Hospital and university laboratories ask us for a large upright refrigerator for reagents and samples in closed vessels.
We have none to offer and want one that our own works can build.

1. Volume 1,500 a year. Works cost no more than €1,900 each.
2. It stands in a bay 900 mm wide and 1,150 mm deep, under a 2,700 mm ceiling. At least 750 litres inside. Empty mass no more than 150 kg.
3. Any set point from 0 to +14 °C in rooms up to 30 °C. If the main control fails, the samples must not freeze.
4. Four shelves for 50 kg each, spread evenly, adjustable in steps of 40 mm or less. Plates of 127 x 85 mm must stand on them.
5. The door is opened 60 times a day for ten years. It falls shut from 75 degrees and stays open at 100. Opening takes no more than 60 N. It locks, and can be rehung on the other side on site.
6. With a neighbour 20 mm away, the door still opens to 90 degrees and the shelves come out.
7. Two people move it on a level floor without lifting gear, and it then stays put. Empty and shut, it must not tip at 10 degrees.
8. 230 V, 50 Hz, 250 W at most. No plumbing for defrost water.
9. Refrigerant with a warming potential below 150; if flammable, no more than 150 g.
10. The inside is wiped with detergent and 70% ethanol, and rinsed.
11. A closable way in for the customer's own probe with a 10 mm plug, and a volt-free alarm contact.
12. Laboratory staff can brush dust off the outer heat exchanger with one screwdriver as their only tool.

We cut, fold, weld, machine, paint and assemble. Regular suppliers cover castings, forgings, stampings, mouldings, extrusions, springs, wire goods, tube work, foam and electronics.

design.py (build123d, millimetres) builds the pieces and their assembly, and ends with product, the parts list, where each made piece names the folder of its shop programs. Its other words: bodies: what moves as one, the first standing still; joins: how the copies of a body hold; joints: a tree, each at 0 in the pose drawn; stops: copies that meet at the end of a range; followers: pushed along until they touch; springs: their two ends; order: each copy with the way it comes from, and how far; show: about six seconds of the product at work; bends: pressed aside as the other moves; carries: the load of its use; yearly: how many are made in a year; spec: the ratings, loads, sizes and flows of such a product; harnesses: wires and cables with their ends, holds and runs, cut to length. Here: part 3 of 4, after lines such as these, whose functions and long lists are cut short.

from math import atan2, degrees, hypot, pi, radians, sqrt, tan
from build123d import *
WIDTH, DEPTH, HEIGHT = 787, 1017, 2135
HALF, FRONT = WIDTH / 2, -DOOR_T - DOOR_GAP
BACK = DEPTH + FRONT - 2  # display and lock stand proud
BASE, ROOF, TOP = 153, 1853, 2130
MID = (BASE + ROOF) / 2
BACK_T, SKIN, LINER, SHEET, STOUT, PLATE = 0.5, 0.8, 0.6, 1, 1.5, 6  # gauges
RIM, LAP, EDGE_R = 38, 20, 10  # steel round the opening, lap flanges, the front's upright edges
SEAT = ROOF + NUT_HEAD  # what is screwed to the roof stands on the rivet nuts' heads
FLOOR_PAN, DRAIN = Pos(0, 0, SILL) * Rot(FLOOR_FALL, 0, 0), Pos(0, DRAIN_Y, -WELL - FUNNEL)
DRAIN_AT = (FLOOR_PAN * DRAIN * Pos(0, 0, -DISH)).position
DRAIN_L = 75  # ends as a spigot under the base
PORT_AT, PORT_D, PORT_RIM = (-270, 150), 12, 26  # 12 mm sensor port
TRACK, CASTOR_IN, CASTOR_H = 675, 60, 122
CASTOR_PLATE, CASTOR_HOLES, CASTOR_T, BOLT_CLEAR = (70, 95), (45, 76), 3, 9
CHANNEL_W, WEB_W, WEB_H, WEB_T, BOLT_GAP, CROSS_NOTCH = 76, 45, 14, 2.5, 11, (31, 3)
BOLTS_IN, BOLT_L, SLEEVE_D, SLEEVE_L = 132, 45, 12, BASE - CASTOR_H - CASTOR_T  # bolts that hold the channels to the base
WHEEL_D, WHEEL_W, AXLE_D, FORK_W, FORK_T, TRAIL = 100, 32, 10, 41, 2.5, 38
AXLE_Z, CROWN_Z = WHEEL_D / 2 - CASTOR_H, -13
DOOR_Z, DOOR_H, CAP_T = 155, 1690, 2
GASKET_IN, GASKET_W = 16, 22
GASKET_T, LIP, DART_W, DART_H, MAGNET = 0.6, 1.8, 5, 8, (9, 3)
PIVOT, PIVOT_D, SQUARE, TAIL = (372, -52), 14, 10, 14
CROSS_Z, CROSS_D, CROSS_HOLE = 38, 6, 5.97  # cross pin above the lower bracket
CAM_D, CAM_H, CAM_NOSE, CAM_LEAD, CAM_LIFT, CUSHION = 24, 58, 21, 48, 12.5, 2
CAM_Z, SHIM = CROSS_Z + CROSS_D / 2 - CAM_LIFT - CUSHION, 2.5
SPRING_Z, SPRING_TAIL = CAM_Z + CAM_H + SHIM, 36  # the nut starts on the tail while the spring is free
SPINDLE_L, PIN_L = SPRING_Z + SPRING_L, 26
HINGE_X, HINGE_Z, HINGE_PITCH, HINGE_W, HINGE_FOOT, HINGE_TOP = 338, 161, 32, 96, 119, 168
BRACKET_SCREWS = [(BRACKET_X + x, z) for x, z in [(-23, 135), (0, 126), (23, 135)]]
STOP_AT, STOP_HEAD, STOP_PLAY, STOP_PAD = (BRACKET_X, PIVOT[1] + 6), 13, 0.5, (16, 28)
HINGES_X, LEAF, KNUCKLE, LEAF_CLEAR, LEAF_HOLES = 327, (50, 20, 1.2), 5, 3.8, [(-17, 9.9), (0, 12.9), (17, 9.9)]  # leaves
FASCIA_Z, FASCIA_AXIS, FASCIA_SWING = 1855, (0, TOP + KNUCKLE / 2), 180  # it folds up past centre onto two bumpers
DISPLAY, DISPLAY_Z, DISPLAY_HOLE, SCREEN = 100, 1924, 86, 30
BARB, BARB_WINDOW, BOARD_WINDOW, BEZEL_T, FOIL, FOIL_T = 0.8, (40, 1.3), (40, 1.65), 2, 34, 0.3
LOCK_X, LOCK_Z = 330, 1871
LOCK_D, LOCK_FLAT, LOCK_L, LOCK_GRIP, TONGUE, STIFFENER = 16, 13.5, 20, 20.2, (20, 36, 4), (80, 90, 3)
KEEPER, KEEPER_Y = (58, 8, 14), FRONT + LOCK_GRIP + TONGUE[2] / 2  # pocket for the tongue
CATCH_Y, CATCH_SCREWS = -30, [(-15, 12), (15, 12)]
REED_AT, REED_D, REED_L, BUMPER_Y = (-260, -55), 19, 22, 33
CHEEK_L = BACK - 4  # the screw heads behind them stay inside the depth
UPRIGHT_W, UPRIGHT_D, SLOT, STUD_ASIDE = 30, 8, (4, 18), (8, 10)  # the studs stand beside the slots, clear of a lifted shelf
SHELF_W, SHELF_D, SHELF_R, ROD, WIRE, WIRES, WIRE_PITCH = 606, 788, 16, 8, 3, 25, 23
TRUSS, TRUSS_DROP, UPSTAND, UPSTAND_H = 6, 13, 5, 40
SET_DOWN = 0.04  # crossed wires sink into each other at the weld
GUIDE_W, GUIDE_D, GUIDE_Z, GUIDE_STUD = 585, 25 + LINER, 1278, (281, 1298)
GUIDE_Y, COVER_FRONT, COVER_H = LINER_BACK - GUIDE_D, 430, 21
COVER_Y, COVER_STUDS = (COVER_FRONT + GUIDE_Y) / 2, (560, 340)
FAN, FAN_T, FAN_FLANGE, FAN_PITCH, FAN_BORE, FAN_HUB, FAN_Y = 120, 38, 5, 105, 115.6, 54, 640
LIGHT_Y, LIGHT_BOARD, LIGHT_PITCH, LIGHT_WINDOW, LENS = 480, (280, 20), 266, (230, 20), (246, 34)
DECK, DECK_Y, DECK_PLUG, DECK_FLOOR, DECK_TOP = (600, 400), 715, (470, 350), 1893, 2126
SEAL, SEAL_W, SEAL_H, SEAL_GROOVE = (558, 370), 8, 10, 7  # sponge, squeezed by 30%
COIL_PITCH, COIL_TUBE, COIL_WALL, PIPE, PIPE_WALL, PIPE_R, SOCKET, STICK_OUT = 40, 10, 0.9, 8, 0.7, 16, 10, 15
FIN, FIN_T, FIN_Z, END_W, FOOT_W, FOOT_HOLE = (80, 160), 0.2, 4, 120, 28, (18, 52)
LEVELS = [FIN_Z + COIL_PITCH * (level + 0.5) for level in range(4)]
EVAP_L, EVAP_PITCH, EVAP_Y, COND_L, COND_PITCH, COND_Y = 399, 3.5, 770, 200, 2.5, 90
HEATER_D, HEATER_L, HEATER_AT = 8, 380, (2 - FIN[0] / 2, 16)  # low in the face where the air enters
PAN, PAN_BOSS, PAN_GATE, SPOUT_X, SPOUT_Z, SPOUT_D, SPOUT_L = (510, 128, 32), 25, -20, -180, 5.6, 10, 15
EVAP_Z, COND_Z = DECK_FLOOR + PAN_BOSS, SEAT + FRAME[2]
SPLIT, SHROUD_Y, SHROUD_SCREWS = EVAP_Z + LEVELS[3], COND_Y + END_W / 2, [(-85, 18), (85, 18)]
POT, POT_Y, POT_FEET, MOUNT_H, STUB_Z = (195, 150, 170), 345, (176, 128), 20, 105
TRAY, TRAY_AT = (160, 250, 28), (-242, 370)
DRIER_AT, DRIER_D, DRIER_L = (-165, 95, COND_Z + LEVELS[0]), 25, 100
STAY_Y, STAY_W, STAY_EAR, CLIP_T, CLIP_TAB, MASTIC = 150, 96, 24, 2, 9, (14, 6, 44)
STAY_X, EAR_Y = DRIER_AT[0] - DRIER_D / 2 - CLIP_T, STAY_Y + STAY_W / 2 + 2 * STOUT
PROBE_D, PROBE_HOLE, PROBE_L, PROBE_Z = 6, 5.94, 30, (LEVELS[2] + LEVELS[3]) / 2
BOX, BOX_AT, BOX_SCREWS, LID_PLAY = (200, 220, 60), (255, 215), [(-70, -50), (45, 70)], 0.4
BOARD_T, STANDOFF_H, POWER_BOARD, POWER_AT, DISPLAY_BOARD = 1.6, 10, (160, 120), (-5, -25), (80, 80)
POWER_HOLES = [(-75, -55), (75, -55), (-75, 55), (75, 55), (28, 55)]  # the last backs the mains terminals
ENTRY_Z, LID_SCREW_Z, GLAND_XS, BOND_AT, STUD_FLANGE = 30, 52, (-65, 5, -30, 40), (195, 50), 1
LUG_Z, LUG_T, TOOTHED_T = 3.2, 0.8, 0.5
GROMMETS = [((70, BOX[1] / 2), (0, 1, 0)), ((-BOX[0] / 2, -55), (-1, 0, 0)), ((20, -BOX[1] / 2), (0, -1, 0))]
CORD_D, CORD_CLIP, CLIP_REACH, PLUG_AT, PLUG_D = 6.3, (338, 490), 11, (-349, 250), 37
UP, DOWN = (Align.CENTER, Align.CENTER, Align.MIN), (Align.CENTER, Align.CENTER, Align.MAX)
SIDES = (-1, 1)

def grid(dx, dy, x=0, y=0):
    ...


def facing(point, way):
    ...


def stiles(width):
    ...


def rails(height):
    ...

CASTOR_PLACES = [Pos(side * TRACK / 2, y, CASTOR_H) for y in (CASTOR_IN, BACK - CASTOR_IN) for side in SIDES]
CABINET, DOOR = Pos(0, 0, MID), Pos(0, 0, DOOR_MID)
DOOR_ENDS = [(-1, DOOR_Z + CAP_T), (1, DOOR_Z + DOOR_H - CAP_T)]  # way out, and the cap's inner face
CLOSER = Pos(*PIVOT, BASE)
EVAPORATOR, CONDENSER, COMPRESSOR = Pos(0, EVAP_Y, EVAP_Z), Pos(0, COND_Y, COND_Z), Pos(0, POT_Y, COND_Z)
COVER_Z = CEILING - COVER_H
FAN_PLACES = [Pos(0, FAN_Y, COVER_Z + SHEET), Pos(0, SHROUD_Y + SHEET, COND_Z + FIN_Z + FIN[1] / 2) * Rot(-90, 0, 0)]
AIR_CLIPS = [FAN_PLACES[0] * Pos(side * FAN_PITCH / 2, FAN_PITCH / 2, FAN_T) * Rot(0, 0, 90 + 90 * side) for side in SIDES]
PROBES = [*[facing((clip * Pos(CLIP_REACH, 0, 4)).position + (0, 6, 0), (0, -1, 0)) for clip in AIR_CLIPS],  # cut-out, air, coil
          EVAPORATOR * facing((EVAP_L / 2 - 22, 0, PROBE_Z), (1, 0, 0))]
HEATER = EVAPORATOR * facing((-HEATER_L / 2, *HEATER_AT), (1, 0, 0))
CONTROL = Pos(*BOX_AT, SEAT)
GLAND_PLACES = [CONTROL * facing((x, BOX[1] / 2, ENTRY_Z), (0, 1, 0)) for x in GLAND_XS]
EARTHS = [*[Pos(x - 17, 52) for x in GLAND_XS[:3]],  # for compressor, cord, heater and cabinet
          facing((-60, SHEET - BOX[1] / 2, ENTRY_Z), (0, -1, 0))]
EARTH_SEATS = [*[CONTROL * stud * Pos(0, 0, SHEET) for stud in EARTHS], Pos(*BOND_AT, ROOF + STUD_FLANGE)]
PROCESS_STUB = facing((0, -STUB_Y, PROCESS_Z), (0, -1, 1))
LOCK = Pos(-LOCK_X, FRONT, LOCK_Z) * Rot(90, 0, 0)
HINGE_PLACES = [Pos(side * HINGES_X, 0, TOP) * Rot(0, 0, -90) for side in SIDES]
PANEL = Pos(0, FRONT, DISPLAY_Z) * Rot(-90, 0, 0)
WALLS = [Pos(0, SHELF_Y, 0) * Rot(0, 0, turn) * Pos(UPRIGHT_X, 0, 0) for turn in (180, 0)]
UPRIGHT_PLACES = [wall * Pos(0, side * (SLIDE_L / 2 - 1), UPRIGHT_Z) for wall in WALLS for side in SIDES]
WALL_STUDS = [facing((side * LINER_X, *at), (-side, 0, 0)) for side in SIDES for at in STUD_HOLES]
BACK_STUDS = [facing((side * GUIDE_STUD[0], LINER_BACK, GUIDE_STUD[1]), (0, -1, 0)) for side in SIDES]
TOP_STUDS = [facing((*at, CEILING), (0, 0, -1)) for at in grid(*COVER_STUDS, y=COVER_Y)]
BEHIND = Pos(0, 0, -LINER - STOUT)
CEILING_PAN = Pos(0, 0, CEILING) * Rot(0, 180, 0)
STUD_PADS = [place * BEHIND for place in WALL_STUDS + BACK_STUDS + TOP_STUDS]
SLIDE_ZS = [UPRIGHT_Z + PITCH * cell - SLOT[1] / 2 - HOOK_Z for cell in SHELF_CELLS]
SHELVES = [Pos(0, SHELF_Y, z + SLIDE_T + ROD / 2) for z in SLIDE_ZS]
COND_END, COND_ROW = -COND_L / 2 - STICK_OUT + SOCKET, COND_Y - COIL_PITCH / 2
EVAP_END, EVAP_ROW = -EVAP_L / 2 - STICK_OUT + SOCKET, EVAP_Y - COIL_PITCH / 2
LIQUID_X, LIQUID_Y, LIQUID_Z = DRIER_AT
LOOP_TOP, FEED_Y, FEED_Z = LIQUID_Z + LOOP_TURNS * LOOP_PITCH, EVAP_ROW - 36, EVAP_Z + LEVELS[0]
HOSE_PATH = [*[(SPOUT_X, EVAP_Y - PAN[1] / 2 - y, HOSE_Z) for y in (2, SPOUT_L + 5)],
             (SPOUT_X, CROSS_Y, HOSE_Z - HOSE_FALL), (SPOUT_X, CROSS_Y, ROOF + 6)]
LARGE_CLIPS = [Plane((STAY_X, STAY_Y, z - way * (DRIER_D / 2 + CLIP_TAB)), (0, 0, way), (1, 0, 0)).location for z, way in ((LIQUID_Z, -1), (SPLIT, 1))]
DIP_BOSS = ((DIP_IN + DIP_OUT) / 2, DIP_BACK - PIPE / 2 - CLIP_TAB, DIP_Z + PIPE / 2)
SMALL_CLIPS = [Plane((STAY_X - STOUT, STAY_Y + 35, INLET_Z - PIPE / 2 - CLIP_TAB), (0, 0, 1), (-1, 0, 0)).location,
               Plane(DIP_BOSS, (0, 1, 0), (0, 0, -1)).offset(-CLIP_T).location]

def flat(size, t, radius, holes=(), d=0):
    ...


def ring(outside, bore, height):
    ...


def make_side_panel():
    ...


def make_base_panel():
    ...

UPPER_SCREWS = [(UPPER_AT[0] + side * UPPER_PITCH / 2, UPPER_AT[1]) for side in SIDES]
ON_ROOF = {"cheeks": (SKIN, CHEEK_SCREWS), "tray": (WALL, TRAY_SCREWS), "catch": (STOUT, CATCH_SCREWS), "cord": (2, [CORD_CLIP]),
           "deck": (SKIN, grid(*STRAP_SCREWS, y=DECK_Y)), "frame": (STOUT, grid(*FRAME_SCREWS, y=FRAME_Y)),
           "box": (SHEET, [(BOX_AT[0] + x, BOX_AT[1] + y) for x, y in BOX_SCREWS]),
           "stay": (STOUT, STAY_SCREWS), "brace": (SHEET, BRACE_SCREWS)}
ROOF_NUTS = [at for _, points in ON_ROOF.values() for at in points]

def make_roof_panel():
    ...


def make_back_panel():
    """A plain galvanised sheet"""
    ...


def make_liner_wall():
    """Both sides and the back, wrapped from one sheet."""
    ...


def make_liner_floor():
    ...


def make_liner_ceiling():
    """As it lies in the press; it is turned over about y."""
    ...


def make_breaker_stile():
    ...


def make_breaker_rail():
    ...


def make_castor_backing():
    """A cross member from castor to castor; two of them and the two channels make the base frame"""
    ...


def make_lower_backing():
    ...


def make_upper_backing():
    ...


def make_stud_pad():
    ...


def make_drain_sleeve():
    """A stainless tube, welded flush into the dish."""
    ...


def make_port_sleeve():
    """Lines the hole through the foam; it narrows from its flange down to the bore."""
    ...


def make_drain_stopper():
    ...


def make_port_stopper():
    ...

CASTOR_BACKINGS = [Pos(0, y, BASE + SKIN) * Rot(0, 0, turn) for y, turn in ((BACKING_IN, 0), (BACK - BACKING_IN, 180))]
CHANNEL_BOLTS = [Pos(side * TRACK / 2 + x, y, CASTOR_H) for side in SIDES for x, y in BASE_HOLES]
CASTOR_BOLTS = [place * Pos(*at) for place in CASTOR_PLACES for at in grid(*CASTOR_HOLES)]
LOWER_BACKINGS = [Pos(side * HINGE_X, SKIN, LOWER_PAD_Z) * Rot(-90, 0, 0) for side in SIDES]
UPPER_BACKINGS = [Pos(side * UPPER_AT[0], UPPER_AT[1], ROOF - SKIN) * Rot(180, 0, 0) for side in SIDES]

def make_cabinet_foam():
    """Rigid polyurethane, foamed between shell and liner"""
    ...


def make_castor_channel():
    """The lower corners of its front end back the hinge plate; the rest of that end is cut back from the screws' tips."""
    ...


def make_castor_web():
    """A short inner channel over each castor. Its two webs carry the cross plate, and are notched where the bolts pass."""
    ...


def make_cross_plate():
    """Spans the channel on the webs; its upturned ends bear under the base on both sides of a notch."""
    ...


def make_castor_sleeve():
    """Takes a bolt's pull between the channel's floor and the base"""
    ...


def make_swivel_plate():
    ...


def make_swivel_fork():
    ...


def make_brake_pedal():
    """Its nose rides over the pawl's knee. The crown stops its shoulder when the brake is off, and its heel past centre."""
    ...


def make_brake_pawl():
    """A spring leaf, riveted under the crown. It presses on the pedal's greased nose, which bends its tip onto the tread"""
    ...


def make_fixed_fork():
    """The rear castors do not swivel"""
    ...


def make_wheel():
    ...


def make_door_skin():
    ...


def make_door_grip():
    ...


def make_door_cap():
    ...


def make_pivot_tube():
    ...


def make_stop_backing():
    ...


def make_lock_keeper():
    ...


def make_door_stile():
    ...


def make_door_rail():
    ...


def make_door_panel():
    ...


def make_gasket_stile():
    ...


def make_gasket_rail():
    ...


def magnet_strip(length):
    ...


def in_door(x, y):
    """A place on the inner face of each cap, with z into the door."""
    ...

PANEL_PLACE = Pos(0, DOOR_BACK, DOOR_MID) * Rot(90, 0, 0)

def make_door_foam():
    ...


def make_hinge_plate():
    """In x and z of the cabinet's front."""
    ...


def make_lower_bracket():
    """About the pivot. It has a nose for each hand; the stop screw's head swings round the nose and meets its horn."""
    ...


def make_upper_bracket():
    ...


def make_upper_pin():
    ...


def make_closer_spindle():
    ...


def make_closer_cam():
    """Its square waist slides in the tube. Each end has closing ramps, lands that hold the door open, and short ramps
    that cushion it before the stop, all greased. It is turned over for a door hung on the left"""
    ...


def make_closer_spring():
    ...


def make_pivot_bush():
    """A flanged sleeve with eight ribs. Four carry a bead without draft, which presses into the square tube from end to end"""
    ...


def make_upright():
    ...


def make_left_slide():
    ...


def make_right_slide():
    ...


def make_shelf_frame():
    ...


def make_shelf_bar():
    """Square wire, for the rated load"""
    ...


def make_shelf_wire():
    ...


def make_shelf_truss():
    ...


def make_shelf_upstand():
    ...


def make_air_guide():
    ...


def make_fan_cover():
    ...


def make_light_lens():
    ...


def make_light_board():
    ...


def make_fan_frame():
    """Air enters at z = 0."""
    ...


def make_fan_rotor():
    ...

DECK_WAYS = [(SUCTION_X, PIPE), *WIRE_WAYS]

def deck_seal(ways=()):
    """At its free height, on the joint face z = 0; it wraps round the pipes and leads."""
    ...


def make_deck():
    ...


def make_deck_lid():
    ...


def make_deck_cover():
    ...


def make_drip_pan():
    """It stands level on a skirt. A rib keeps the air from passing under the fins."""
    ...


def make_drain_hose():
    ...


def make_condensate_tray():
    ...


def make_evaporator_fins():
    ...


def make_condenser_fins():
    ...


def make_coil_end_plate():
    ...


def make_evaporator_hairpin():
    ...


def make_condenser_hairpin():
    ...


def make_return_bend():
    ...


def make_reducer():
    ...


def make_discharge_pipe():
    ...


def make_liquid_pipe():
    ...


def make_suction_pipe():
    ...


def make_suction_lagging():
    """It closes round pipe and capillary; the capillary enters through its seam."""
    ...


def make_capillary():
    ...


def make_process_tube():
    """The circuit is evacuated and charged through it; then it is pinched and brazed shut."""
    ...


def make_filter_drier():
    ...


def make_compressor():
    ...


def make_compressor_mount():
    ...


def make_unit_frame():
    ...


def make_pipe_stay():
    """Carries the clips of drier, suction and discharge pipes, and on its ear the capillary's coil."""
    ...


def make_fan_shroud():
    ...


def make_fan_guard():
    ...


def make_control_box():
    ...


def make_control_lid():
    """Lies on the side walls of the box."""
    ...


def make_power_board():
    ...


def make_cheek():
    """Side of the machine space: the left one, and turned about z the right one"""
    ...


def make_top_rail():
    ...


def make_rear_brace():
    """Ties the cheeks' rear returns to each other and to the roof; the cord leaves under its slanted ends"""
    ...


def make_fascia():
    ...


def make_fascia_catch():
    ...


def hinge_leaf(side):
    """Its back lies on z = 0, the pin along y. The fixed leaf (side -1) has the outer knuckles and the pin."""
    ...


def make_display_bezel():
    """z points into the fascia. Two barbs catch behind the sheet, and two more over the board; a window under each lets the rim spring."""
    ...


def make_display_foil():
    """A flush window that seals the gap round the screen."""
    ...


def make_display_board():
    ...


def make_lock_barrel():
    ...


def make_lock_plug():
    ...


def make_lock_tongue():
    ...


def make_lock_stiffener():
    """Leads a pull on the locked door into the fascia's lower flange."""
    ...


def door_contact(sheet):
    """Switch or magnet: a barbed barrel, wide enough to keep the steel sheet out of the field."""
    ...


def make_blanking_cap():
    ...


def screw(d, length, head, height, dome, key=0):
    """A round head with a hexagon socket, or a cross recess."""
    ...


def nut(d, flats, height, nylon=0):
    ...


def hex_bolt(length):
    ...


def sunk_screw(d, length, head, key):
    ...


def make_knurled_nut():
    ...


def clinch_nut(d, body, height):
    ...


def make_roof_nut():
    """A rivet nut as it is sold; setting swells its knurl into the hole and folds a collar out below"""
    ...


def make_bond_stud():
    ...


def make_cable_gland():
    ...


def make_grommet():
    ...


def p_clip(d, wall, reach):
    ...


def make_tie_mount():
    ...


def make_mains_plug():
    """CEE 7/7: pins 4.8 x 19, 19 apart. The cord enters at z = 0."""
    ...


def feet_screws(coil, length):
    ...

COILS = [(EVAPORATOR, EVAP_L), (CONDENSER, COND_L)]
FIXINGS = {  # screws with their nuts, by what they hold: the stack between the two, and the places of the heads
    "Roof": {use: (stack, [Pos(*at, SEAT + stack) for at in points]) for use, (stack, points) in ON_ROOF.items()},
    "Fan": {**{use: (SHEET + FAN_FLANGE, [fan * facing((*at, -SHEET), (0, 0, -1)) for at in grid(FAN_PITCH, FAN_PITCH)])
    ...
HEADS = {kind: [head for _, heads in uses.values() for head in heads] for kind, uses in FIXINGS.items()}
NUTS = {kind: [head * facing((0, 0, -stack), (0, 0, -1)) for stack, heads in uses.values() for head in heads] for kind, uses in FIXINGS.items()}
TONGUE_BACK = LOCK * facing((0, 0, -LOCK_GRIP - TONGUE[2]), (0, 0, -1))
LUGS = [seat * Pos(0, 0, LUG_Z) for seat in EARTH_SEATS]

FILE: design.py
POSTS = [*[CONTROL * Pos(*POWER_AT) * Pos(*at) for at in POWER_HOLES], *[Pos(side * LIGHT_PITCH / 2, LIGHT_Y, COVER_Z) for side in SIDES]]
NUT_SEATS = [CLOSER * Pos(0, 0, SPINDLE_L), facing((*PIVOT, BASE - PLATE), (0, 0, -1)), Pos(*PIVOT, ROOF + PLATE)]
MOUNTS = [COMPRESSOR * Pos(*at) for at in grid(*POT_FEET)]
AXLES = [place * facing((0, -trail, AXLE_Z), (1, 0, 0)) for place, trail in zip(CASTOR_PLACES, (TRAIL, TRAIL, 0, 0))]
TIES = [Plane((325, 385, ROOF)), Plane((275, 65, ROOF)),  # the bundle lies along y of each
        Plane((210, SKIN, TOP - 28), (0, 0, -1), (0, -1, 0)), Plane((60, -40, TOP - SHEET), (0, 1, 0), (0, 0, -1)),
        *[Plane((side * 250, BACK - 14, ROOF), (0, -1, 0)) for side in SIDES]]

if __name__ == "__main__":
    def copies(piece, places):
        return [place * piece for place in places]

    assembly = Compound(children=[
        Pos(0, 0, BASE) * make_base_panel(),  # Base panel-1
        *copies(make_side_panel(), CABINET * stiles(WIDTH)),  # Side panel
        Pos(0, 0, ROOF) * make_roof_panel(),  # Roof panel-1
        Pos(0, BACK - SKIN, MID) * Rot(90, 0, 0) * make_back_panel(),  # Back panel-1
        Location() * make_liner_wall(),  # Liner wall-1
        FLOOR_PAN * make_liner_floor(),  # Liner floor-1
        CEILING_PAN * make_liner_ceiling(),  # Liner ceiling-1
        *copies(make_breaker_stile(), CABINET * stiles(WIDTH - 2 * RIM)),  # Breaker stile
        *copies(make_breaker_rail(), CABINET * rails(ROOF - BASE - 2 * RIM)),  # Breaker rail
        *copies(make_castor_backing(), CASTOR_BACKINGS),  # Castor backing
        *copies(make_lower_backing(), LOWER_BACKINGS),  # Lower backing
        *copies(make_upper_backing(), UPPER_BACKINGS),  # Upper backing
        *copies(make_stud_pad(), STUD_PADS),  # Stud pad
        Pos(DRAIN_AT - (0, 0, DRAIN_L)) * make_drain_sleeve(),  # Drain sleeve-1
        Pos(DRAIN_AT) * make_drain_stopper(),  # Drain stopper-1
        Pos(*PORT_AT, ROOF) * make_port_sleeve(),  # Port sleeve-1
        Pos(*PORT_AT, ROOF + STOUT) * make_port_stopper(),  # Port stopper-1
        Location() * make_cabinet_foam(),  # Cabinet foam-1

        *copies(make_castor_channel(), [Pos(side * TRACK / 2, 0, CASTOR_H) for side in SIDES]),  # Castor channel
        *copies(make_castor_web(), [place * Pos(0, 0, CASTOR_T) for place in CASTOR_PLACES]),  # Castor web
        *copies(make_cross_plate(), [place * Pos(0, 0, CASTOR_T + WEB_H) for place in CASTOR_PLACES]),  # Cross plate
        *copies(make_castor_sleeve(), [bolt * Pos(0, 0, CASTOR_T) for bolt in CHANNEL_BOLTS]),  # Castor sleeve
        *copies(make_swivel_plate(), CASTOR_PLACES[:2]),  # Swivel plate
        *copies(make_swivel_fork(), CASTOR_PLACES[:2]),  # Swivel fork
        *copies(make_brake_pedal(), CASTOR_PLACES[:2]),  # Brake pedal
        *copies(make_brake_pawl(), CASTOR_PLACES[:2]),  # Brake pawl
        *copies(make_wheel(), AXLES[:2]),  # Front wheel
        *copies(make_fixed_fork(), CASTOR_PLACES[2:]),  # Fixed fork
        *copies(make_wheel(), AXLES[2:]),  # Rear wheel
        *copies(hex_bolt(30), [bolt * Pos(0, 0, 2 * CASTOR_T + WEB_H) for bolt in CASTOR_BOLTS]),  # Castor bolt
        *copies(nut(8, 13, 6.8), [bolt * Pos(0, 0, -CASTOR_T) * Rot(180, 0, 0) for bolt in CASTOR_BOLTS]),  # Castor nut
        *copies(hex_bolt(BOLT_L), [bolt * Rot(180, 0, 0) for bolt in CHANNEL_BOLTS]),  # Channel bolt

        DOOR * make_door_skin(),  # Door skin-1
        *copies(make_door_cap(), [Pos(0, 0, z + way * CAP_T / 2) for way, z in DOOR_ENDS]),  # Door cap
        *copies(make_pivot_tube(), in_door(*PIVOT)),  # Pivot tube
        *copies(make_stop_backing(), in_door(*STOP_AT)),  # Stop backing
        *copies(make_lock_keeper(), [place * Pos(0, 0, KEEPER[2]) * Rot(180, 0, 0) for place in in_door(-LOCK_X, KEEPER_Y)]),  # Lock keeper
        *copies(door_contact(CAP_T), [place * Pos(0, 0, -CAP_T) for place in in_door(*REED_AT)]),  # Door magnet
        DOOR * Pos(-HALF, 0) * make_door_grip(),  # Door grip-1
        PANEL_PLACE * make_door_panel(),  # Door panel-1
        *copies(make_door_stile(), DOOR * stiles(WIDTH)),  # Door stile
        *copies(make_door_rail(), DOOR * rails(DOOR_H)),  # Door rail
        Location() * make_door_foam(),  # Door foam-1
        *copies(make_gasket_stile(), DOOR * stiles(WIDTH - 2 * GASKET_IN)),  # Gasket stile
        *copies(make_gasket_rail(), DOOR * rails(DOOR_H - 2 * GASKET_IN)),  # Gasket rail
        *copies(magnet_strip(DOOR_H + MAGNET[0]), DOOR * stiles(WIDTH - 2 * GASKET_IN)),  # Long magnet
        *copies(magnet_strip(WIDTH - MAGNET[0]), DOOR * rails(DOOR_H - 2 * GASKET_IN)),  # Short magnet
        *copies(make_pivot_bush(), [place * Pos(0, 0, -CAP_T) for place in in_door(*PIVOT)]),  # Pivot bush
        facing((*STOP_AT, DOOR_Z), (0, 0, -1)) * screw(8, 10, STOP_HEAD, 8, 0.5, 6),  # Stop screw-1
        CLOSER * make_closer_spindle(),  # Closer spindle-1
        CLOSER * facing((0, -CAM_D / 2, CROSS_Z), (0, 1, 0)) * ring(CROSS_D, 0, CAM_D),  # Cross pin-1
        CLOSER * Pos(0, 0, CAM_Z) * make_closer_cam(),  # Closer cam-1
        CLOSER * Pos(0, 0, SPRING_Z) * make_closer_spring(),  # Closer spring-1
        *copies(ring(24, 15, SHIM), [Pos(*PIVOT, z) for z in (BASE + CAM_Z + CAM_H, ROOF - PLATE, ROOF - PLATE + SHIM)]),  # Pivot shim
        Rot(90, 0, 0) * make_hinge_plate(),  # Hinge plate-1
        *copies(sunk_screw(5, 12, 11.2, 3), [facing((HINGE_X + k * HINGE_PITCH, -PLATE, HINGE_Z), (0, -1, 0)) for k in (-1, 0, 1)]),  # Plate screw
        CLOSER * make_lower_bracket(),  # Lower bracket-1
        *copies(screw(6, 12, 10.5, 3.3, 2.8, 4), [facing((x, -2 * PLATE, z), (0, -1, 0)) for x, z in BRACKET_SCREWS]),  # Lower screw
        Pos(0, 0, ROOF) * make_upper_bracket(),  # Upper bracket-1
        *copies(screw(6, 16, 10.5, 3.3, 2.8, 4), [Pos(*at, ROOF + PLATE) for at in UPPER_SCREWS]),  # Upper screw
        facing((*PIVOT, ROOF), (0, 0, -1)) * make_upper_pin(),  # Upper pin-1
        *copies(ring(24, 8.4, 2), NUT_SEATS),  # Pivot washer
        *copies(nut(8, 13, 6.8, 2.4), [seat * Pos(0, 0, 2) for seat in NUT_SEATS]),  # Pivot nut

        *copies(ring(4, 0, 15), [place * BEHIND for place in WALL_STUDS]),  # Short stud
        *copies(ring(8, 4.3, UPRIGHT_D - SHEET), WALL_STUDS),  # Upright spacer
        *copies(nut(4, 7, 3.2), [place * Pos(0, 0, UPRIGHT_D) for place in WALL_STUDS]),  # Upright nut
        *copies(make_upright(), UPRIGHT_PLACES),  # Upright
        *copies(make_left_slide(), [WALLS[0] * Pos(0, 0, z) for z in SLIDE_ZS]),  # Left slide
        *copies(make_right_slide(), [WALLS[1] * Pos(0, 0, z) for z in SLIDE_ZS]),  # Right slide
        *copies(make_shelf_frame(), SHELVES),  # Shelf frame
        *copies(make_shelf_bar(), [s * Pos(ROD - SHELF_W / 2, side * SHELF_D / 6) * Plane.YZ.location for s in SHELVES for side in SIDES]),  # Shelf bar
        *copies(make_shelf_wire(), [s * facing(((k - WIRES // 2) * WIRE_PITCH, 1 - SHELF_D / 2, (ROD + WIRE) / 2 - SET_DOWN), (0, 1, 0))
                                    for s in SHELVES for k in range(WIRES)]),  # Shelf wire
        *copies(make_shelf_truss(), [s * Pos(0, side * (SHELF_D - ROD) / 2, -(ROD + TRUSS) / 2) for s in SHELVES for side in SIDES]),  # Shelf truss
        *copies(make_shelf_upstand(), [s * Pos(0, (SHELF_D - ROD) / 2, ROD / 2) for s in SHELVES]),  # Shelf upstand

        *copies(ring(4, 0, 35), [place * BEHIND for place in BACK_STUDS]),  # Guide stud
        *copies(ring(8, 4.3, GUIDE_D - LINER), BACK_STUDS),  # Guide spacer
        Pos(0, GUIDE_Y, GUIDE_Z) * make_air_guide(),  # Air guide-1
        *copies(make_knurled_nut(), [place * Pos(0, 0, GUIDE_D) for place in BACK_STUDS]),  # Knurled nut
        *copies(ring(4, 0, 30), [place * BEHIND for place in TOP_STUDS]),  # Long stud
        *copies(ring(8, 4.3, COVER_H - SHEET), TOP_STUDS),  # Cover spacer
        Pos(0, COVER_Y, COVER_Z) * make_fan_cover(),  # Fan cover-1
        *copies(nut(4, 7, 3.2, 1.8), [place * Pos(0, 0, COVER_H) for place in TOP_STUDS]),  # Cover nut
        Pos(0, LIGHT_Y, COVER_Z + SHEET) * make_light_lens(),  # Light lens-1
        Pos(0, LIGHT_Y, COVER_Z + STANDOFF_H + BOARD_T) * Rot(180, 0, 0) * make_light_board(),  # Light board-1
        *copies(make_fan_frame(), FAN_PLACES),  # Fan frame
        *copies(make_fan_rotor(), FAN_PLACES),  # Fan rotor
        *copies(p_clip(PROBE_D, 1, CLIP_REACH), [*AIR_CLIPS, Pos(*CORD_CLIP, SEAT)]),  # P clip
        *copies(ring(PROBE_D, 0, PROBE_L), PROBES),  # Probe

        Pos(0, DECK_Y, SPLIT) * make_deck(),  # Deck-1
        Pos(0, DECK_Y, SPLIT) * make_deck_lid(),  # Deck lid-1
        Pos(0, DECK_Y, ROOF + SEAL_H - SEAL_GROOVE) * deck_seal(),  # Deck seal-1
        Pos(0, DECK_Y, SPLIT) * deck_seal(DECK_WAYS),  # Lid seal-1
        Pos(0, DECK_Y, SEAT) * make_deck_cover(),  # Deck cover-1
        Pos(0, EVAP_Y, DECK_FLOOR) * make_drip_pan(),  # Drip pan-1
        Location() * make_drain_hose(),  # Drain hose-1
        facing(HOSE_PATH[0], (0, -1, 0)) * Pos(0, 0, 3) * ring(SPOUT_D + 3.8, SPOUT_D + 2.8, 6),  # Hose clip-1
        Pos(*TRAY_AT, ROOF) * make_condensate_tray(),  # Condensate tray-1
        EVAPORATOR * Plane.YZ.offset(-(EVAP_L + FIN_T) / 2).location * make_evaporator_fins(),  # Evaporator fins-1

        CONDENSER * Plane.YZ.offset(-(COND_L + FIN_T) / 2).location * make_condenser_fins(),  # Condenser fins-1
        *copies(make_coil_end_plate(), [coil * Rot(0, 0, turn) * Pos((length + FIN_T) / 2, 0) for coil, length in COILS for turn in (180, 0)]),  # Coil end plate
        *copies(make_evaporator_hairpin(), [EVAPORATOR * Pos(EVAP_END - SOCKET, 0, z) for z in LEVELS]),  # Evaporator hairpin
        *copies(make_condenser_hairpin(), [CONDENSER * Pos(COND_END - SOCKET, 0, z) for z in LEVELS]),  # Condenser hairpin
        *copies(make_return_bend(), [coil * Pos(end, (-1) ** k * COIL_PITCH / 2, LEVELS[k] + COIL_PITCH / 2) * Rot(90, 180, 0)
                                     for coil, end in ((EVAPORATOR, EVAP_END), (CONDENSER, COND_END)) for k in range(3)]),  # Return bend
        facing((EVAP_END, EVAP_ROW, FEED_Z), (-1, 0, 0)) * make_reducer(),  # Reducer-1
        Location() * make_capillary(),  # Capillary-1
        Location() * make_suction_pipe(),  # Suction pipe-1
        Location() * make_suction_lagging(),  # Suction lagging-1
        Location() * make_discharge_pipe(),  # Discharge pipe-1
        Location() * make_liquid_pipe(),  # Liquid pipe-1
        facing(DRIER_AT, (0, 1, 0)) * make_filter_drier(),  # Filter drier-1
        HEATER * ring(HEATER_D, 0, HEATER_L),  # Defrost heater-1
        Location() * make_pipe_stay(),  # Pipe stay-1
        *copies(p_clip(DRIER_D, CLIP_T, DRIER_D / 2 + CLIP_TAB), LARGE_CLIPS),  # Large clip
        *copies(p_clip(PIPE, CLIP_T, PIPE / 2 + CLIP_TAB), SMALL_CLIPS),  # Small clip
        Pos(STAY_X - MASTIC[0], EAR_Y, LIQUID_Z) * Box(*MASTIC, align=Align.MIN),  # Damping pad-1
        COMPRESSOR * PROCESS_STUB * Pos(0, 0, -SOCKET) * make_process_tube(),  # Process tube-1
        Pos(0, 0, SEAT) * make_unit_frame(),  # Unit frame-1
        COMPRESSOR * make_compressor(),  # Compressor-1
        *copies(make_compressor_mount(), MOUNTS),  # Compressor mount
        *copies(ring(9, 6.4, MOUNT_H), MOUNTS),  # Mount sleeve
        *copies(clinch_nut(6, 11, 4), [m * facing((0, 0, -STOUT), (0, 0, -1)) for m in MOUNTS]),  # Mount nut
        *copies(ring(18, 6.4, 1.6), [m * Pos(0, 0, MOUNT_H) for m in MOUNTS]),  # Mount washer
        *copies(screw(6, 30, 10, 6, 0.5, 5), [m * Pos(0, 0, MOUNT_H + 1.6) for m in MOUNTS]),  # Mount screw
        Pos(0, SHROUD_Y, COND_Z) * make_fan_shroud(),  # Fan shroud-1
        FAN_PLACES[1] * Pos(0, 0, FAN_T) * make_fan_guard(),  # Fan guard-1

        CONTROL * make_control_box(),  # Control box-1
        CONTROL * Pos(0, 0, BOX[2] + SHEET) * Rot(180, 0, 0) * make_control_lid(),  # Control lid-1
        *copies(ring(4.2, 3, STANDOFF_H), POSTS),  # Standoff
        CONTROL * Pos(*POWER_AT, STANDOFF_H) * make_power_board(),  # Power board-1
        *copies(screw(3, 6, 5.6, 2.4, 1.2), [post * Pos(0, 0, STANDOFF_H + BOARD_T) for post in POSTS]),  # Board screw
        *copies(ring(4, 0, 10), CONTROL * EARTHS),  # Earth stud
        EARTH_SEATS[-1] * make_bond_stud(),  # Bond stud-1
        *copies(nut(4, 7, 3.2), [seat * Pos(0, 0, z) for z in (0, LUG_Z + LUG_T + TOOTHED_T) for seat in EARTH_SEATS]),  # Earth nut
        *copies(ring(8, 4.3, TOOTHED_T), [lug * Pos(0, 0, LUG_T) for lug in LUGS]),  # Toothed washer
        *copies(make_cable_gland(), GLAND_PLACES),  # Cable gland
        *copies(nut(12, 18, 6), [place * Pos(0, 0, -SHEET - 6) for place in GLAND_PLACES]),  # Gland nut
        *copies(make_grommet(), [CONTROL * facing((*at, ENTRY_Z), way) * Pos(0, 0, -SHEET / 2) for at, way in GROMMETS]),  # Grommet
        *copies(make_tie_mount(), [tie.location for tie in TIES]),  # Tie mount
        facing((*PLUG_AT, ROOF + PLUG_D / 2), (0, -1, 0)) * make_mains_plug(),  # Mains plug-1

        *copies(make_cheek(), [Pos(0, CHEEK_L / 2, SEAT) * Rot(0, 0, turn) * Pos(-HALF, 0) for turn in (0, 180)]),  # Cheek
        Pos(0, 0, TOP) * make_top_rail(),  # Top rail-1
        Pos(0, CHEEK_L - SKIN, SEAT) * make_rear_brace(),  # Rear brace-1
        Location() * make_fascia(),  # Fascia-1
        *copies(hinge_leaf(-1), HINGE_PLACES),  # Fixed leaf
        *copies(hinge_leaf(1), HINGE_PLACES),  # Moving leaf
        *copies(Cone(4.2, 5, KNUCKLE, align=DOWN), [facing((side * HINGES_X, BUMPER_Y, TOP), (0, 0, -1)) for side in SIDES]),  # Bumper
        Pos(0, 0, SEAT) * make_fascia_catch(),  # Fascia catch-1
        Pos(0, CATCH_Y, FASCIA_Z + SHEET) * clinch_nut(4, 7.9, 2),  # Fascia nut-1
        facing((0, CATCH_Y, SEAT), (0, 0, -1)) * screw(4, 6, 8, 3.1, 1.6),  # Fascia screw-1
        PANEL * make_display_bezel(),  # Display bezel-1
        PANEL * make_display_board(),  # Display board-1
        PANEL * Pos(0, 0, FOIL_T - BEZEL_T) * flat((SCREEN, SCREEN), BEZEL_T - FOIL_T, 0.5),  # Screen-1
        PANEL * Pos(0, 0, -BEZEL_T) * make_display_foil(),  # Display foil-1
        Pos(*REED_AT, FASCIA_Z) * door_contact(SHEET),  # Door switch-1
        LOCK * make_lock_barrel(),  # Lock barrel-1
        LOCK * make_lock_plug(),  # Lock plug-1
        *copies(make_lock_stiffener(), [LOCK * Pos(0, 0, -SHEET - STIFFENER[2]),
                                        Pos(2 * LOCK_X, 0) * LOCK * Pos(0, 0, -SHEET) * Rot(0, 180, 0)]),  # Lock stiffener
        LOCK * Pos(0, 0, -SHEET - STIFFENER[2] - 2.5) * nut(LOCK_D, 19, 2.5),  # Lock nut-1
        LOCK * Pos(0, 0, -LOCK_GRIP - TONGUE[2]) * make_lock_tongue(),  # Lock tongue-1
        TONGUE_BACK * ring(12, 4.3, 1),  # Tongue washer-1
        TONGUE_BACK * Pos(0, 0, 1) * screw(4, 10, 8, 3.1, 1.6),  # Tongue screw-1
        Pos(2 * LOCK_X, 0) * LOCK * make_blanking_cap(),  # Blanking cap-1

        *copies(screw(4.2, 13, 8, 3.5, 1.8), [*feet_screws(*COILS[0]), Pos(DIP_BOSS) * Pos(0, 0, CLIP_T)]),  # Tapping screw
        *copies(screw(4, 12, 8, 3.1, 1.6), HEADS["Roof"]),  # Roof screw
        *copies(make_roof_nut(), [Pos(*at, ROOF) for at in ROOF_NUTS]),  # Roof nut
        *copies(screw(4, 12, 8, 3.1, 1.6), HEADS["Fan"]),  # Fan screw
        *copies(nut(4, 7, 3.2, 1.8), NUTS["Fan"]),  # Fan nut
        *copies(screw(4, 6, 8, 3.1, 1.6), HEADS["Sheet"]),  # Sheet screw
        *copies(clinch_nut(4, 7.9, 2), NUTS["Sheet"]),  # Sheet nut
        *copies(sunk_screw(3, 8, 5.7, 2), HEADS["Leaf"]),  # Leaf screw
        *copies(nut(3, 5.5, 2.4, 1.6), NUTS["Leaf"]),  # Leaf nut
    ])


def made(material, finish, *names):
    return {name: {"folder": name.lower().replace(" ", "_"), "material": material, "finish": finish} for name in names}


def bought(what, material, finish, grams, **more):
    return {"bought": what, "material": material, "finish": finish, "grams": grams, **more}


def thread(male, d, pitch, start, end):
    return [{"male": male, "d": d, "pitch": pitch, "from": [0, 0, start], "to": [0, 0, end]}]


def each(name, count, skip=0):
    return [f"{name}-{skip + k + 1}" for k in range(count)]


def screws(*wanted):
    uses = {kind: [use for use, (_, heads) in table.items() for _ in heads] for kind, table in FIXINGS.items()}
    return [f"{kind} screw-{k}" for kind in uses for k, use in enumerate(uses[kind], 1) if use in wanted]


def nuts(*wanted):
    return [name.replace("screw", "nut") for name in screws(*wanted)]


def joined(how, names, *others):
    return [[name, other, how] for name in names for other in others]


def paired(how, names, others):
    return [[name, other, how] for name, other in zip(names, others)]


def put(names, way=None, travel=40, **more):
    return {"put": [names] if isinstance(names, str) else names, **({"from": way, "travel": travel} if way else {}), **more}


def group(name, *steps):
    return {"group": name, "steps": list(steps)}


def joint(name, kind, on, at, axis, **more):
    return {"name": name, "type": kind, "on": on, "moves": name, "at": list(at), "axis": axis, **more}


RIGHT, LEFT, REAR, FORE, ABOVE, BELOW = [1, 0, 0], [-1, 0, 0], [0, 1, 0], [0, -1, 0], [0, 0, 1], [0, 0, -1]
WHITE, STAINLESS = "#f5f5f4 paint", "stainless steel 304"
HARD_STAINLESS = "stainless steel 17-4PH"  # studs that clinch into 304
SWIVEL = "braked swivel castor, nylon wheel 100 x 32, plate 95 x 70, 122 high, 150 kg, over-centre brake latch 60 N"
FIXED = "fixed castor, nylon wheel 100 x 32, plate 95 x 70, 122 high, 150 kg"
FAN_UNIT = "moisture-proof brushless fan 120 x 120 x 38, 12 V 6.6 W, with leads"
HERMETIC = "hermetic compressor R290, 230 V 200 W, 4.4 cm3, with start relay, overload cut-out and sleeved rubber mounts"
CAM_LOCK = "cam lock 16 x 20, quarter turn, square drive, 2 keys"
BUTT_HINGE = "butt hinge 50 x 40 x 1.2, steel, 3 screws a leaf, 7 kg a pair"
SPONGE = "self-adhesive closed-cell EPDM sponge strip 8 x 10, soft, 1.82 m"

PIECES = {
    **made("steel DC01", WHITE, "Base panel", "Side panel", "Roof panel", "Door skin", "Door cap", "Fascia", "Cheek", "Top rail", "Fascia catch"),
    **made("mild steel S235", WHITE, "Pivot tube", "Stop backing"),
    **made("galvanised steel DX51D", "zinc steel", "Back panel", "Castor channel", "Deck cover", "Unit frame", "Fan shroud", "Fan guard",
           "Control box", "Control lid", "Pipe stay", "Rear brace", "Castor web", "Cross plate"),
    **made(STAINLESS, "stainless steel", "Liner wall", "Liner floor", "Liner ceiling", "Door panel", "Upright", "Left slide",
           "Right slide", "Air guide", "Fan cover", "Stud pad", "Drain sleeve"),
    **made("mild steel S235", "zinc steel", "Castor backing", "Lower backing", "Upper backing", "Hinge plate", "Upper bracket",
           "Castor sleeve", "Lock stiffener"),
    **made("structural steel S355", "zinc steel", "Lower bracket", "Lock tongue"),  # the cold-forming grade S355MC
    **made("free-cutting steel 11SMnPb30", "zinc steel", "Closer spindle", "Upper pin"),
    **made("alloy steel 42CrMo4", "blackened steel", "Closer cam"),
    **made("spring steel", "blackened steel", "Closer spring"),
    **made("structural steel S355", "#b9bbbd paint", "Shelf frame", "Shelf bar", "Shelf wire", "Shelf truss", "Shelf upstand"),
    **made("PVC", "white plastic", "Breaker stile", "Breaker rail", "Door grip", "Door stile", "Door rail"),
    **made("TPE", "#e4e5e6 plastic", "Gasket stile", "Gasket rail"),
    **made("foam", "#e6d9a4 plastic", "Cabinet foam", "Door foam", "Deck", "Deck lid"),  # rigid polyurethane, 40 to 60 kg/m3
    **made("acetal (POM)", "grey plastic", "Pivot bush"),
    **made("ABS", "grey plastic", "Port sleeve", "Lock keeper"),
    **made("PC", "grey plastic", "Drip pan"),  # lies under the defrost heater
    **made("ABS V0", "black plastic", "Display bezel"),
    **made("PP", "dark grey plastic", "Condensate tray"),
    **made("silicone", "dark grey plastic", "Drain stopper", "Port stopper"),
    **made("PC", "clear", "Light lens"),
    **made("PET", "clear", "Display foil"),
    **made("aluminium 1050-H14", "aluminium", "Evaporator fins", "Condenser fins"),
    **made("aluminium 5052-H32", "aluminium", "Coil end plate"),
    **made("copper", "copper", "Evaporator hairpin", "Condenser hairpin", "Return bend", "Reducer", "Capillary", "Suction pipe",
           "Discharge pipe", "Liquid pipe", "Process tube"),
    **made("FR4", "green plastic", "Power board", "Display board", "Light board"),  # the light board is also lacquered against damp
    "Swivel plate": bought(SWIVEL, "zinc steel", "zinc steel", 295),
    "Swivel fork": bought(SWIVEL, "zinc steel", "zinc steel", 410),
    "Brake pedal": bought(SWIVEL, "zinc steel", "black lacquer", 55),
    "Brake pawl": bought(SWIVEL, "spring steel", "zinc steel", 16, flexible=True),
    "Front wheel": bought(SWIVEL, "PA6", "#e2e2e0 plastic", 169),
    "Fixed fork": bought(FIXED, "zinc steel", "zinc steel", 335),
    "Rear wheel": bought(FIXED, "PA6", "#e2e2e0 plastic", 169),
    "Fan frame": bought(FAN_UNIT, "PBT-GF30", "black plastic", 180),
    "Fan rotor": bought(FAN_UNIT, "PBT-GF30", "dark grey plastic", 124),
    "Compressor": bought(HERMETIC, "mild steel S235", "black paint", 7600),
    "Compressor mount": bought(HERMETIC, "rubber NR", "black rubber", 12),
    "Mount sleeve": bought(HERMETIC, "zinc steel", "zinc steel", 5),
    "Deck seal": bought(SPONGE, "foam", "black rubber", 20),
    "Lid seal": bought(SPONGE, "foam", "black rubber", 20),
    "Hose clip": bought("open ear hose clip 13.8, band 6 x 0.5", STAINLESS, "stainless steel", 1, flexible=True),
    "Filter drier": bought("spun copper filter drier 25 x 100, sockets 8 and 2", "copper", "copper", 60),
    "Defrost heater": bought("sealed defrost heater rod 8 x 380 for R290, 230 V 120 W, with limit thermostat, thermal fuse and side cable",
                             STAINLESS, "stainless steel", 95),
    "Large clip": bought("rubber-covered P-clip 25 mm, 10 wide, M4", "rubber EPDM", "black rubber", 6),
    "Small clip": bought("rubber-covered P-clip 8 mm, 10 wide, M4", "rubber EPDM", "black rubber", 2.5),
    "Damping pad": bought("self-adhesive butyl damping pad 14 x 44 x 6", "rubber", "black rubber", 6),
    "Suction lagging": bought("closed-cell pipe insulation 8 x 9", "foam", "black rubber", 35),
    "Drain hose": bought("silicone drain hose 10 x 13", "silicone", "#d8dcdc plastic", 18),
    "Long magnet": bought("flexible magnet strip 9 x 3, 1645 long, three-pole, pull 31 N in the gasket", "ferrite in rubber", "dark grey plastic", 160),
    "Short magnet": bought("flexible magnet strip 9 x 3, 724 long, three-pole, pull 14 N in the gasket", "ferrite in rubber", "dark grey plastic", 72),
    "Lock barrel": bought(CAM_LOCK, "zinc", "chrome", 14, threads=thread(True, LOCK_D, 1, 0, -LOCK_L)),
    "Lock plug": bought(CAM_LOCK, "zinc", "chrome", 12, threads=thread(False, 4, 0.7, -LOCK_L - 2, 6 - LOCK_L)),
    "Lock nut": bought(CAM_LOCK, "zinc steel", "zinc steel", 3, threads=thread(False, LOCK_D, 1, 0, 3)),
    "Blanking cap": bought("snap-in hole plug for a 16 x 13.5 lock hole, head 23, panel 4", "PA6", "white plastic", 1),
    "Fixed leaf": bought(BUTT_HINGE, "zinc steel", "zinc steel", 14),
    "Moving leaf": bought(BUTT_HINGE, "zinc steel", "zinc steel", 10),
    "Leaf screw": bought("countersunk hexalobular screw M3 x 8, ISO 14581", "zinc steel", "zinc steel", 0.5, threads=thread(True, 3, 0.5, -1.4, -8)),
    "Roof nut": bought("blind rivet nut M4, reduced head, sheet 0.5-3, steel", "zinc steel", "zinc steel", 1.1,
                       threads=thread(False, 4, 0.7, -5.5, -10)),
    "Screen": bought("monochrome OLED display module 30 x 30, I2C, 5 V 0.2 W", "glass", "#24272a plastic", 4),
    "Door switch": bought("recessed snap-in reed switch for steel doors 19 x 22, gap to 12, with leads", "ABS", "white plastic", 5),
    "Door magnet": bought("recessed snap-in contact magnet for steel doors 19 x 22", "ABS", "white plastic", 9),
    "Probe": bought("NTC thermistor probe 10k, 6 x 30, with leads", STAINLESS, "stainless steel", 4),
    "Mains plug": bought("European mains plug CEE 7/7, 10 A, moulded on its cord 3 x 1 mm2", "PVC", "black plastic", 45),
    "Cable gland": bought("nylon cord gland M12 x 1.5, cable 3.5 to 7", "PA6", "grey plastic", 4, threads=thread(True, 12, 1.5, 0, -8)),
    "Grommet": bought("rubber grommet 14 x 10, 1 mm panel", "rubber EPDM", "black rubber", 1),
    "P clip": bought("nylon P-clip 6 mm, 10 wide, M4", "PA6", "black plastic", 1),
    "Tie mount": bought("self-adhesive cable tie mount 19 x 19", "PA6", "white plastic", 1),
    "Long stud": bought("STUD M4x30", HARD_STAINLESS, "stainless steel", 3),
    "Guide stud": bought("STUD M4x35", HARD_STAINLESS, "stainless steel", 3.5),
    "Guide spacer": bought("stainless spacer sleeve 8 x 4.3 x 25", STAINLESS, "stainless steel", 7),
    "Short stud": bought("STUD M4x15", HARD_STAINLESS, "stainless steel", 1.5),
    "Upright spacer": bought("stainless spacer sleeve 8 x 4.3 x 7", STAINLESS, "stainless steel", 2),
    "Cover spacer": bought("stainless spacer sleeve 8 x 4.3 x 20", STAINLESS, "stainless steel", 6),
    "Toothed washer": bought("toothed lock washer 4.3 x 8 x 0.5, DIN 6798 A", "zinc steel", "zinc steel", 0.15),
    "Upright nut": bought("ISO4032 M4", STAINLESS, "stainless steel", 1),
    "Cross pin": bought("hardened dowel pin 6 x 24, ISO 8734", "bearing steel 100Cr6", "steel", 5),
    "Pivot washer": bought("large washer ISO7093 M8, 24 x 2", "zinc steel", "zinc steel", 6),
    "Pivot shim": bought("small washer ISO7092 M14, 24 x 2.5, 300 HV", "zinc steel", "zinc steel", 5),
    "Bond stud": bought("capacitor-discharge weld stud M4 x 10, ISO 13918, coppered steel", "mild steel S235", "copper", 1,
                        threads=thread(True, 4, 0.7, 0, 10)),
    "Tongue washer": bought("large washer ISO7093 M4, 12 x 1", "zinc steel", "zinc steel", 0.8),
    "Mount washer": bought("large washer ISO7093 M6, 18 x 1.6", "zinc steel", "zinc steel", 3),
    "Knurled nut": bought("DIN466 M4", STAINLESS, "stainless steel", 7),
    "Cover nut": bought("ISO10511 M4", STAINLESS, "stainless steel", 1),
    "Fan nut": bought("ISO10511 M4", STAINLESS, "stainless steel", 1),
    "Fan screw": bought("ISO7045 M4x12", STAINLESS, "stainless steel", 2),
    "Tapping screw": bought("TAPPING 4.2x13", STAINLESS, "stainless steel", 2),
    "Fascia screw": {"bought": "ISO7045 M4x6", "finish": "blackened steel"},
    **{name: {"bought": size} for name, size in {  # screws at hinges, lock, castors and condensing set go in with thread locker
        "Castor bolt": "ISO4017 M8x30", "Castor nut": "ISO4032 M8", "Channel bolt": "ISO4017 M8x45",
        "Stop screw": "ISO4762 M8x10", "Plate screw": "ISO10642 M5x12", "Lower screw": "ISO7380 M6x12",
        "Upper screw": "ISO7380 M6x16", "Pivot nut": "ISO7040 M8", "Mount nut": "CLINCH M6", "Mount screw": "ISO4762 M6x30",
        "Standoff": "STANDOFF M3x10", "Board screw": "ISO7045 M3x6", "Earth stud": "STUD M4x10", "Earth nut": "ISO4032 M4",
        "Gland nut": "ISO4035 M12x1.5", "Fascia nut": "CLINCH M4", "Tongue screw": "ISO7045 M4x10", "Bumper": "FOOT 10x5",
        "Roof screw": "ISO7045 M4x12", "Sheet screw": "ISO7045 M4x6", "Sheet nut": "CLINCH M4", "Leaf nut": "ISO10511 M3"}.items()},
}

BREAKERS = each("Breaker stile", 2) + each("Breaker rail", 2)
DOOR_FRAME = each("Door stile", 2) + each("Door rail", 2)
GASKETS = each("Gasket stile", 2) + each("Gasket rail", 2)
MAGNETS = each("Long magnet", 2) + each("Short magnet", 2)
STUDDED = [("Liner wall-1", each("Stud pad", 2, 12), each("Guide stud", 2), REAR), ("Liner wall-1", each("Stud pad", 6), each("Short stud", 6), LEFT),
           ("Liner wall-1", each("Stud pad", 6, 6), each("Short stud", 6, 6), RIGHT),
           ("Liner ceiling-1", each("Stud pad", 4, 14), each("Long stud", 4), ABOVE)]
ROOF_TIES = each("Tie mount", 2) + each("Tie mount", 2, 4)
COIL_NAMES = ["Evaporator", "Condenser"]


def on_flanges(names):
    """Pairs each side of the door's seal with the steel that it lands on."""
    return [[name, face] for name, face in zip(names, (*each("Side panel", 2), "Roof panel-1", "Base panel-1"))]


def shelf(k):
    return [f"Shelf frame-{k + 1}"], each("Shelf bar", 2, 2 * k), each("Shelf wire", WIRES, WIRES * k), [f"Shelf upstand-{k + 1}"], each("Shelf truss", 2, 2 * k)


JOINS = [
    # Shell, pads, webs and wires are resistance-welded, the liner's two laps by roller seam; door and drain are TIG-welded; the gasket's corners are heat-welded.
    *joined("weld", each("Side panel", 2), "Base panel-1", "Roof panel-1"),
    *joined("weld", ["Liner floor-1", "Liner ceiling-1"], "Liner wall-1"),
    # Here and below, "press" on a stud, standoff or nut is a self-clinching joint
    *[join for sheet, pads, studs, _ in STUDDED for join in joined("weld", pads, sheet) + paired("press", studs, pads)],
    # In cabinet and door, "glue" is tape or sealant before foaming, and then the foam's own bond
    *paired("glue", BREAKERS, ["Liner wall-1", "Liner wall-1", "Liner ceiling-1", "Liner floor-1"]),
    *joined("glue", each("Castor backing", 2) + each("Lower backing", 2), "Base panel-1"),
    *joined("glue", [*each("Upper backing", 2), "Port sleeve-1", *ROOF_TIES], "Roof panel-1"),
    *joined("glue", each("Side panel", 2), "Back panel-1"),
    *joined("glue", [*each("Side panel", 2), "Base panel-1", "Roof panel-1", "Back panel-1", "Liner wall-1",
                     "Liner floor-1", "Liner ceiling-1", *BREAKERS, *each("Castor backing", 2)], "Cabinet foam-1"),
    *paired("weld", each("Castor web", 4), each("Castor channel", 2) * 2),
    ["Drain sleeve-1", "Liner floor-1", "weld"], ["Bond stud-1", "Roof panel-1", "weld"],
    *joined("crimp", nuts(*ON_ROOF), "Roof panel-1"),  # rivet nuts, set blind
    *paired("press", ["Drain stopper-1", "Port stopper-1"], ["Drain sleeve-1", "Port sleeve-1"]),
    *joined("weld", each("Door cap", 2), "Door skin-1"),
    *paired("weld", each("Pivot tube", 2) + each("Stop backing", 2), each("Door cap", 2) * 2),
    *paired("glue", [*each("Lock keeper", 2), "Door grip-1"], [*each("Door cap", 2), "Door skin-1"]),
    *paired("snap", each("Door magnet", 2), each("Door cap", 2)),
    *joined("glue", DOOR_FRAME, "Door panel-1"),
    *paired("glue", DOOR_FRAME, ["Door grip-1", "Door skin-1", "Door cap-2", "Door cap-1"]),
    *joined("glue", [*DOOR_FRAME, "Door skin-1", "Door panel-1", "Door grip-1", *each("Pivot tube", 2)], "Door foam-1"),
    *joined("weld", GASKETS[:2], *GASKETS[2:]),
    *paired("snap", GASKETS, DOOR_FRAME),
    *paired("press", each("Pivot bush", 2), each("Pivot tube", 2)),  # a push fit: the square keys them, the brackets keep them in
    ["Cross pin-1", "Closer spindle-1", "press"], ["Pivot shim-1", "Closer cam-1", "rests"],
    # The slides hook into the uprights' slots
    *joined("rests", each("Left slide", 4), *each("Upright", 2)),
    *joined("rests", each("Right slide", 4), *each("Upright", 2, 2)),
    *[join for frame, bars, wires, upstand, trusses in map(shelf, range(4))
      for join in joined("weld", bars + wires + upstand + trusses, *frame) + joined("weld", bars, *wires)],
    # Hairpins slide in and are then expanded ("press"); the copper joints are brazed by torch ("solder")
    *[join for k, coil in enumerate(COIL_NAMES) for join in
      joined("press", each(f"{coil} hairpin", 4), f"{coil} fins-1", *each("Coil end plate", 2, 2 * k))
      + paired("solder", each("Return bend", 3, 3 * k) * 2, each(f"{coil} hairpin", 3) + each(f"{coil} hairpin", 3, 1))],
    *joined("solder", ["Compressor-1", "Condenser hairpin-4"], "Discharge pipe-1"),
    *joined("solder", ["Condenser hairpin-1", "Filter drier-1"], "Liquid pipe-1"),
    *joined("solder", ["Filter drier-1", "Reducer-1", "Suction pipe-1"], "Capillary-1"),
    *joined("glue", ["Pipe stay-1", "Capillary-1"], "Damping pad-1"),
    *paired("clamp", each("Large clip", 2) + each("Small clip", 2), ["Filter drier-1", "Suction lagging-1", *["Discharge pipe-1"] * 2]),
    ["Defrost heater-1", "Evaporator fins-1", "snap"],
    *paired("solder", ["Reducer-1", "Process tube-1"], ["Evaporator hairpin-1", "Compressor-1"]),
    *joined("solder", ["Evaporator hairpin-4", "Compressor-1"], "Suction pipe-1"),
    *paired("glue", ["Suction lagging-1", "Drip pan-1", "Light lens-1", "Tie mount-3"], ["Suction pipe-1", "Deck-1", "Fan cover-1", "Top rail-1"]),
    *paired("press", ["Drain hose-1", "Probe-3", "Fascia nut-1"], ["Drip pan-1", "Evaporator fins-1", "Fascia-1"]),
    *paired("glue", ["Deck seal-1", "Lid seal-1"], ["Roof panel-1", "Deck lid-1"]),
    *paired("clamp", [*each("P clip", 2), "Hose clip-1"], [*each("Probe", 2), "Drain hose-1"]),
    *joined("press", each("Mount nut", 4) + nuts("condenser", "shroud"), "Unit frame-1"),
    *joined("press", each("Standoff", 5) + each("Earth stud", 4) + nuts("lid"), "Control box-1"),
    *joined("press", nuts("rail"), "Top rail-1"), *joined("press", nuts("rear"), "Rear brace-1"), *joined("press", nuts("clips"), "Pipe stay-1"),
    *joined("glue", each("Bumper", 2), "Top rail-1"),
    *joined("press", each("Standoff", 2, 5), "Fan cover-1"),
    *joined("snap", each("Grommet", 3), "Control box-1"),
    ["Mains plug-1", "Roof panel-1", "rests"],  # stowed there until it is plugged in
    *joined("snap", ["Display bezel-1", "Blanking cap-1", "Door switch-1"], "Fascia-1"),
    ["Blanking cap-1", "Lock stiffener-2", "snap"],
    *joined("glue", [*each("Lock stiffener", 2), "Tie mount-4"], "Fascia-1"),
    ["Display board-1", "Display bezel-1", "snap"], ["Display foil-1", "Display bezel-1", "glue"], ["Screen-1", "Display board-1", "solder"],
]


def coil_steps(k):
    return [put(f"{COIL_NAMES[k]} fins-1"), put(f"Coil end plate-{2 * k + 1}", LEFT), put(f"Coil end plate-{2 * k + 2}", RIGHT),
            put(each(f"{COIL_NAMES[k]} hairpin", 4), RIGHT, 480), put(each("Return bend", 3, 3 * k), LEFT)]


def screwed(names, use, travel=320):
    return [put(names, ABOVE, travel), put(screws(use), ABOVE)]


def bolted(use, way):
    """The nuts slide into a fan's open corners."""
    return [put(nuts(use)[:2], LEFT), put(nuts(use)[2:], RIGHT), put(screws(use), way)]


def castor_steps(k, castor):
    """The nuts slide in from the sides, between the castor's plate and its fork."""
    below = each("Castor nut", 4, 4 * (k - 1))
    return [put(f"Cross plate-{k}", ABOVE), put(castor, BELOW), put(below[:2], LEFT), put(below[2:], RIGHT), put(each("Castor bolt", 4, 4 * (k - 1)), ABOVE)]


ORDER = [
    put("Base panel-1"), put("Side panel-1", LEFT, 60), put("Side panel-2", RIGHT, 60), put("Roof panel-1", ABOVE, 60), put("Bond stud-1", ABOVE),
    put(each("Lower backing", 2), ABOVE), put(each("Castor backing", 2), ABOVE), put(each("Upper backing", 2), BELOW),
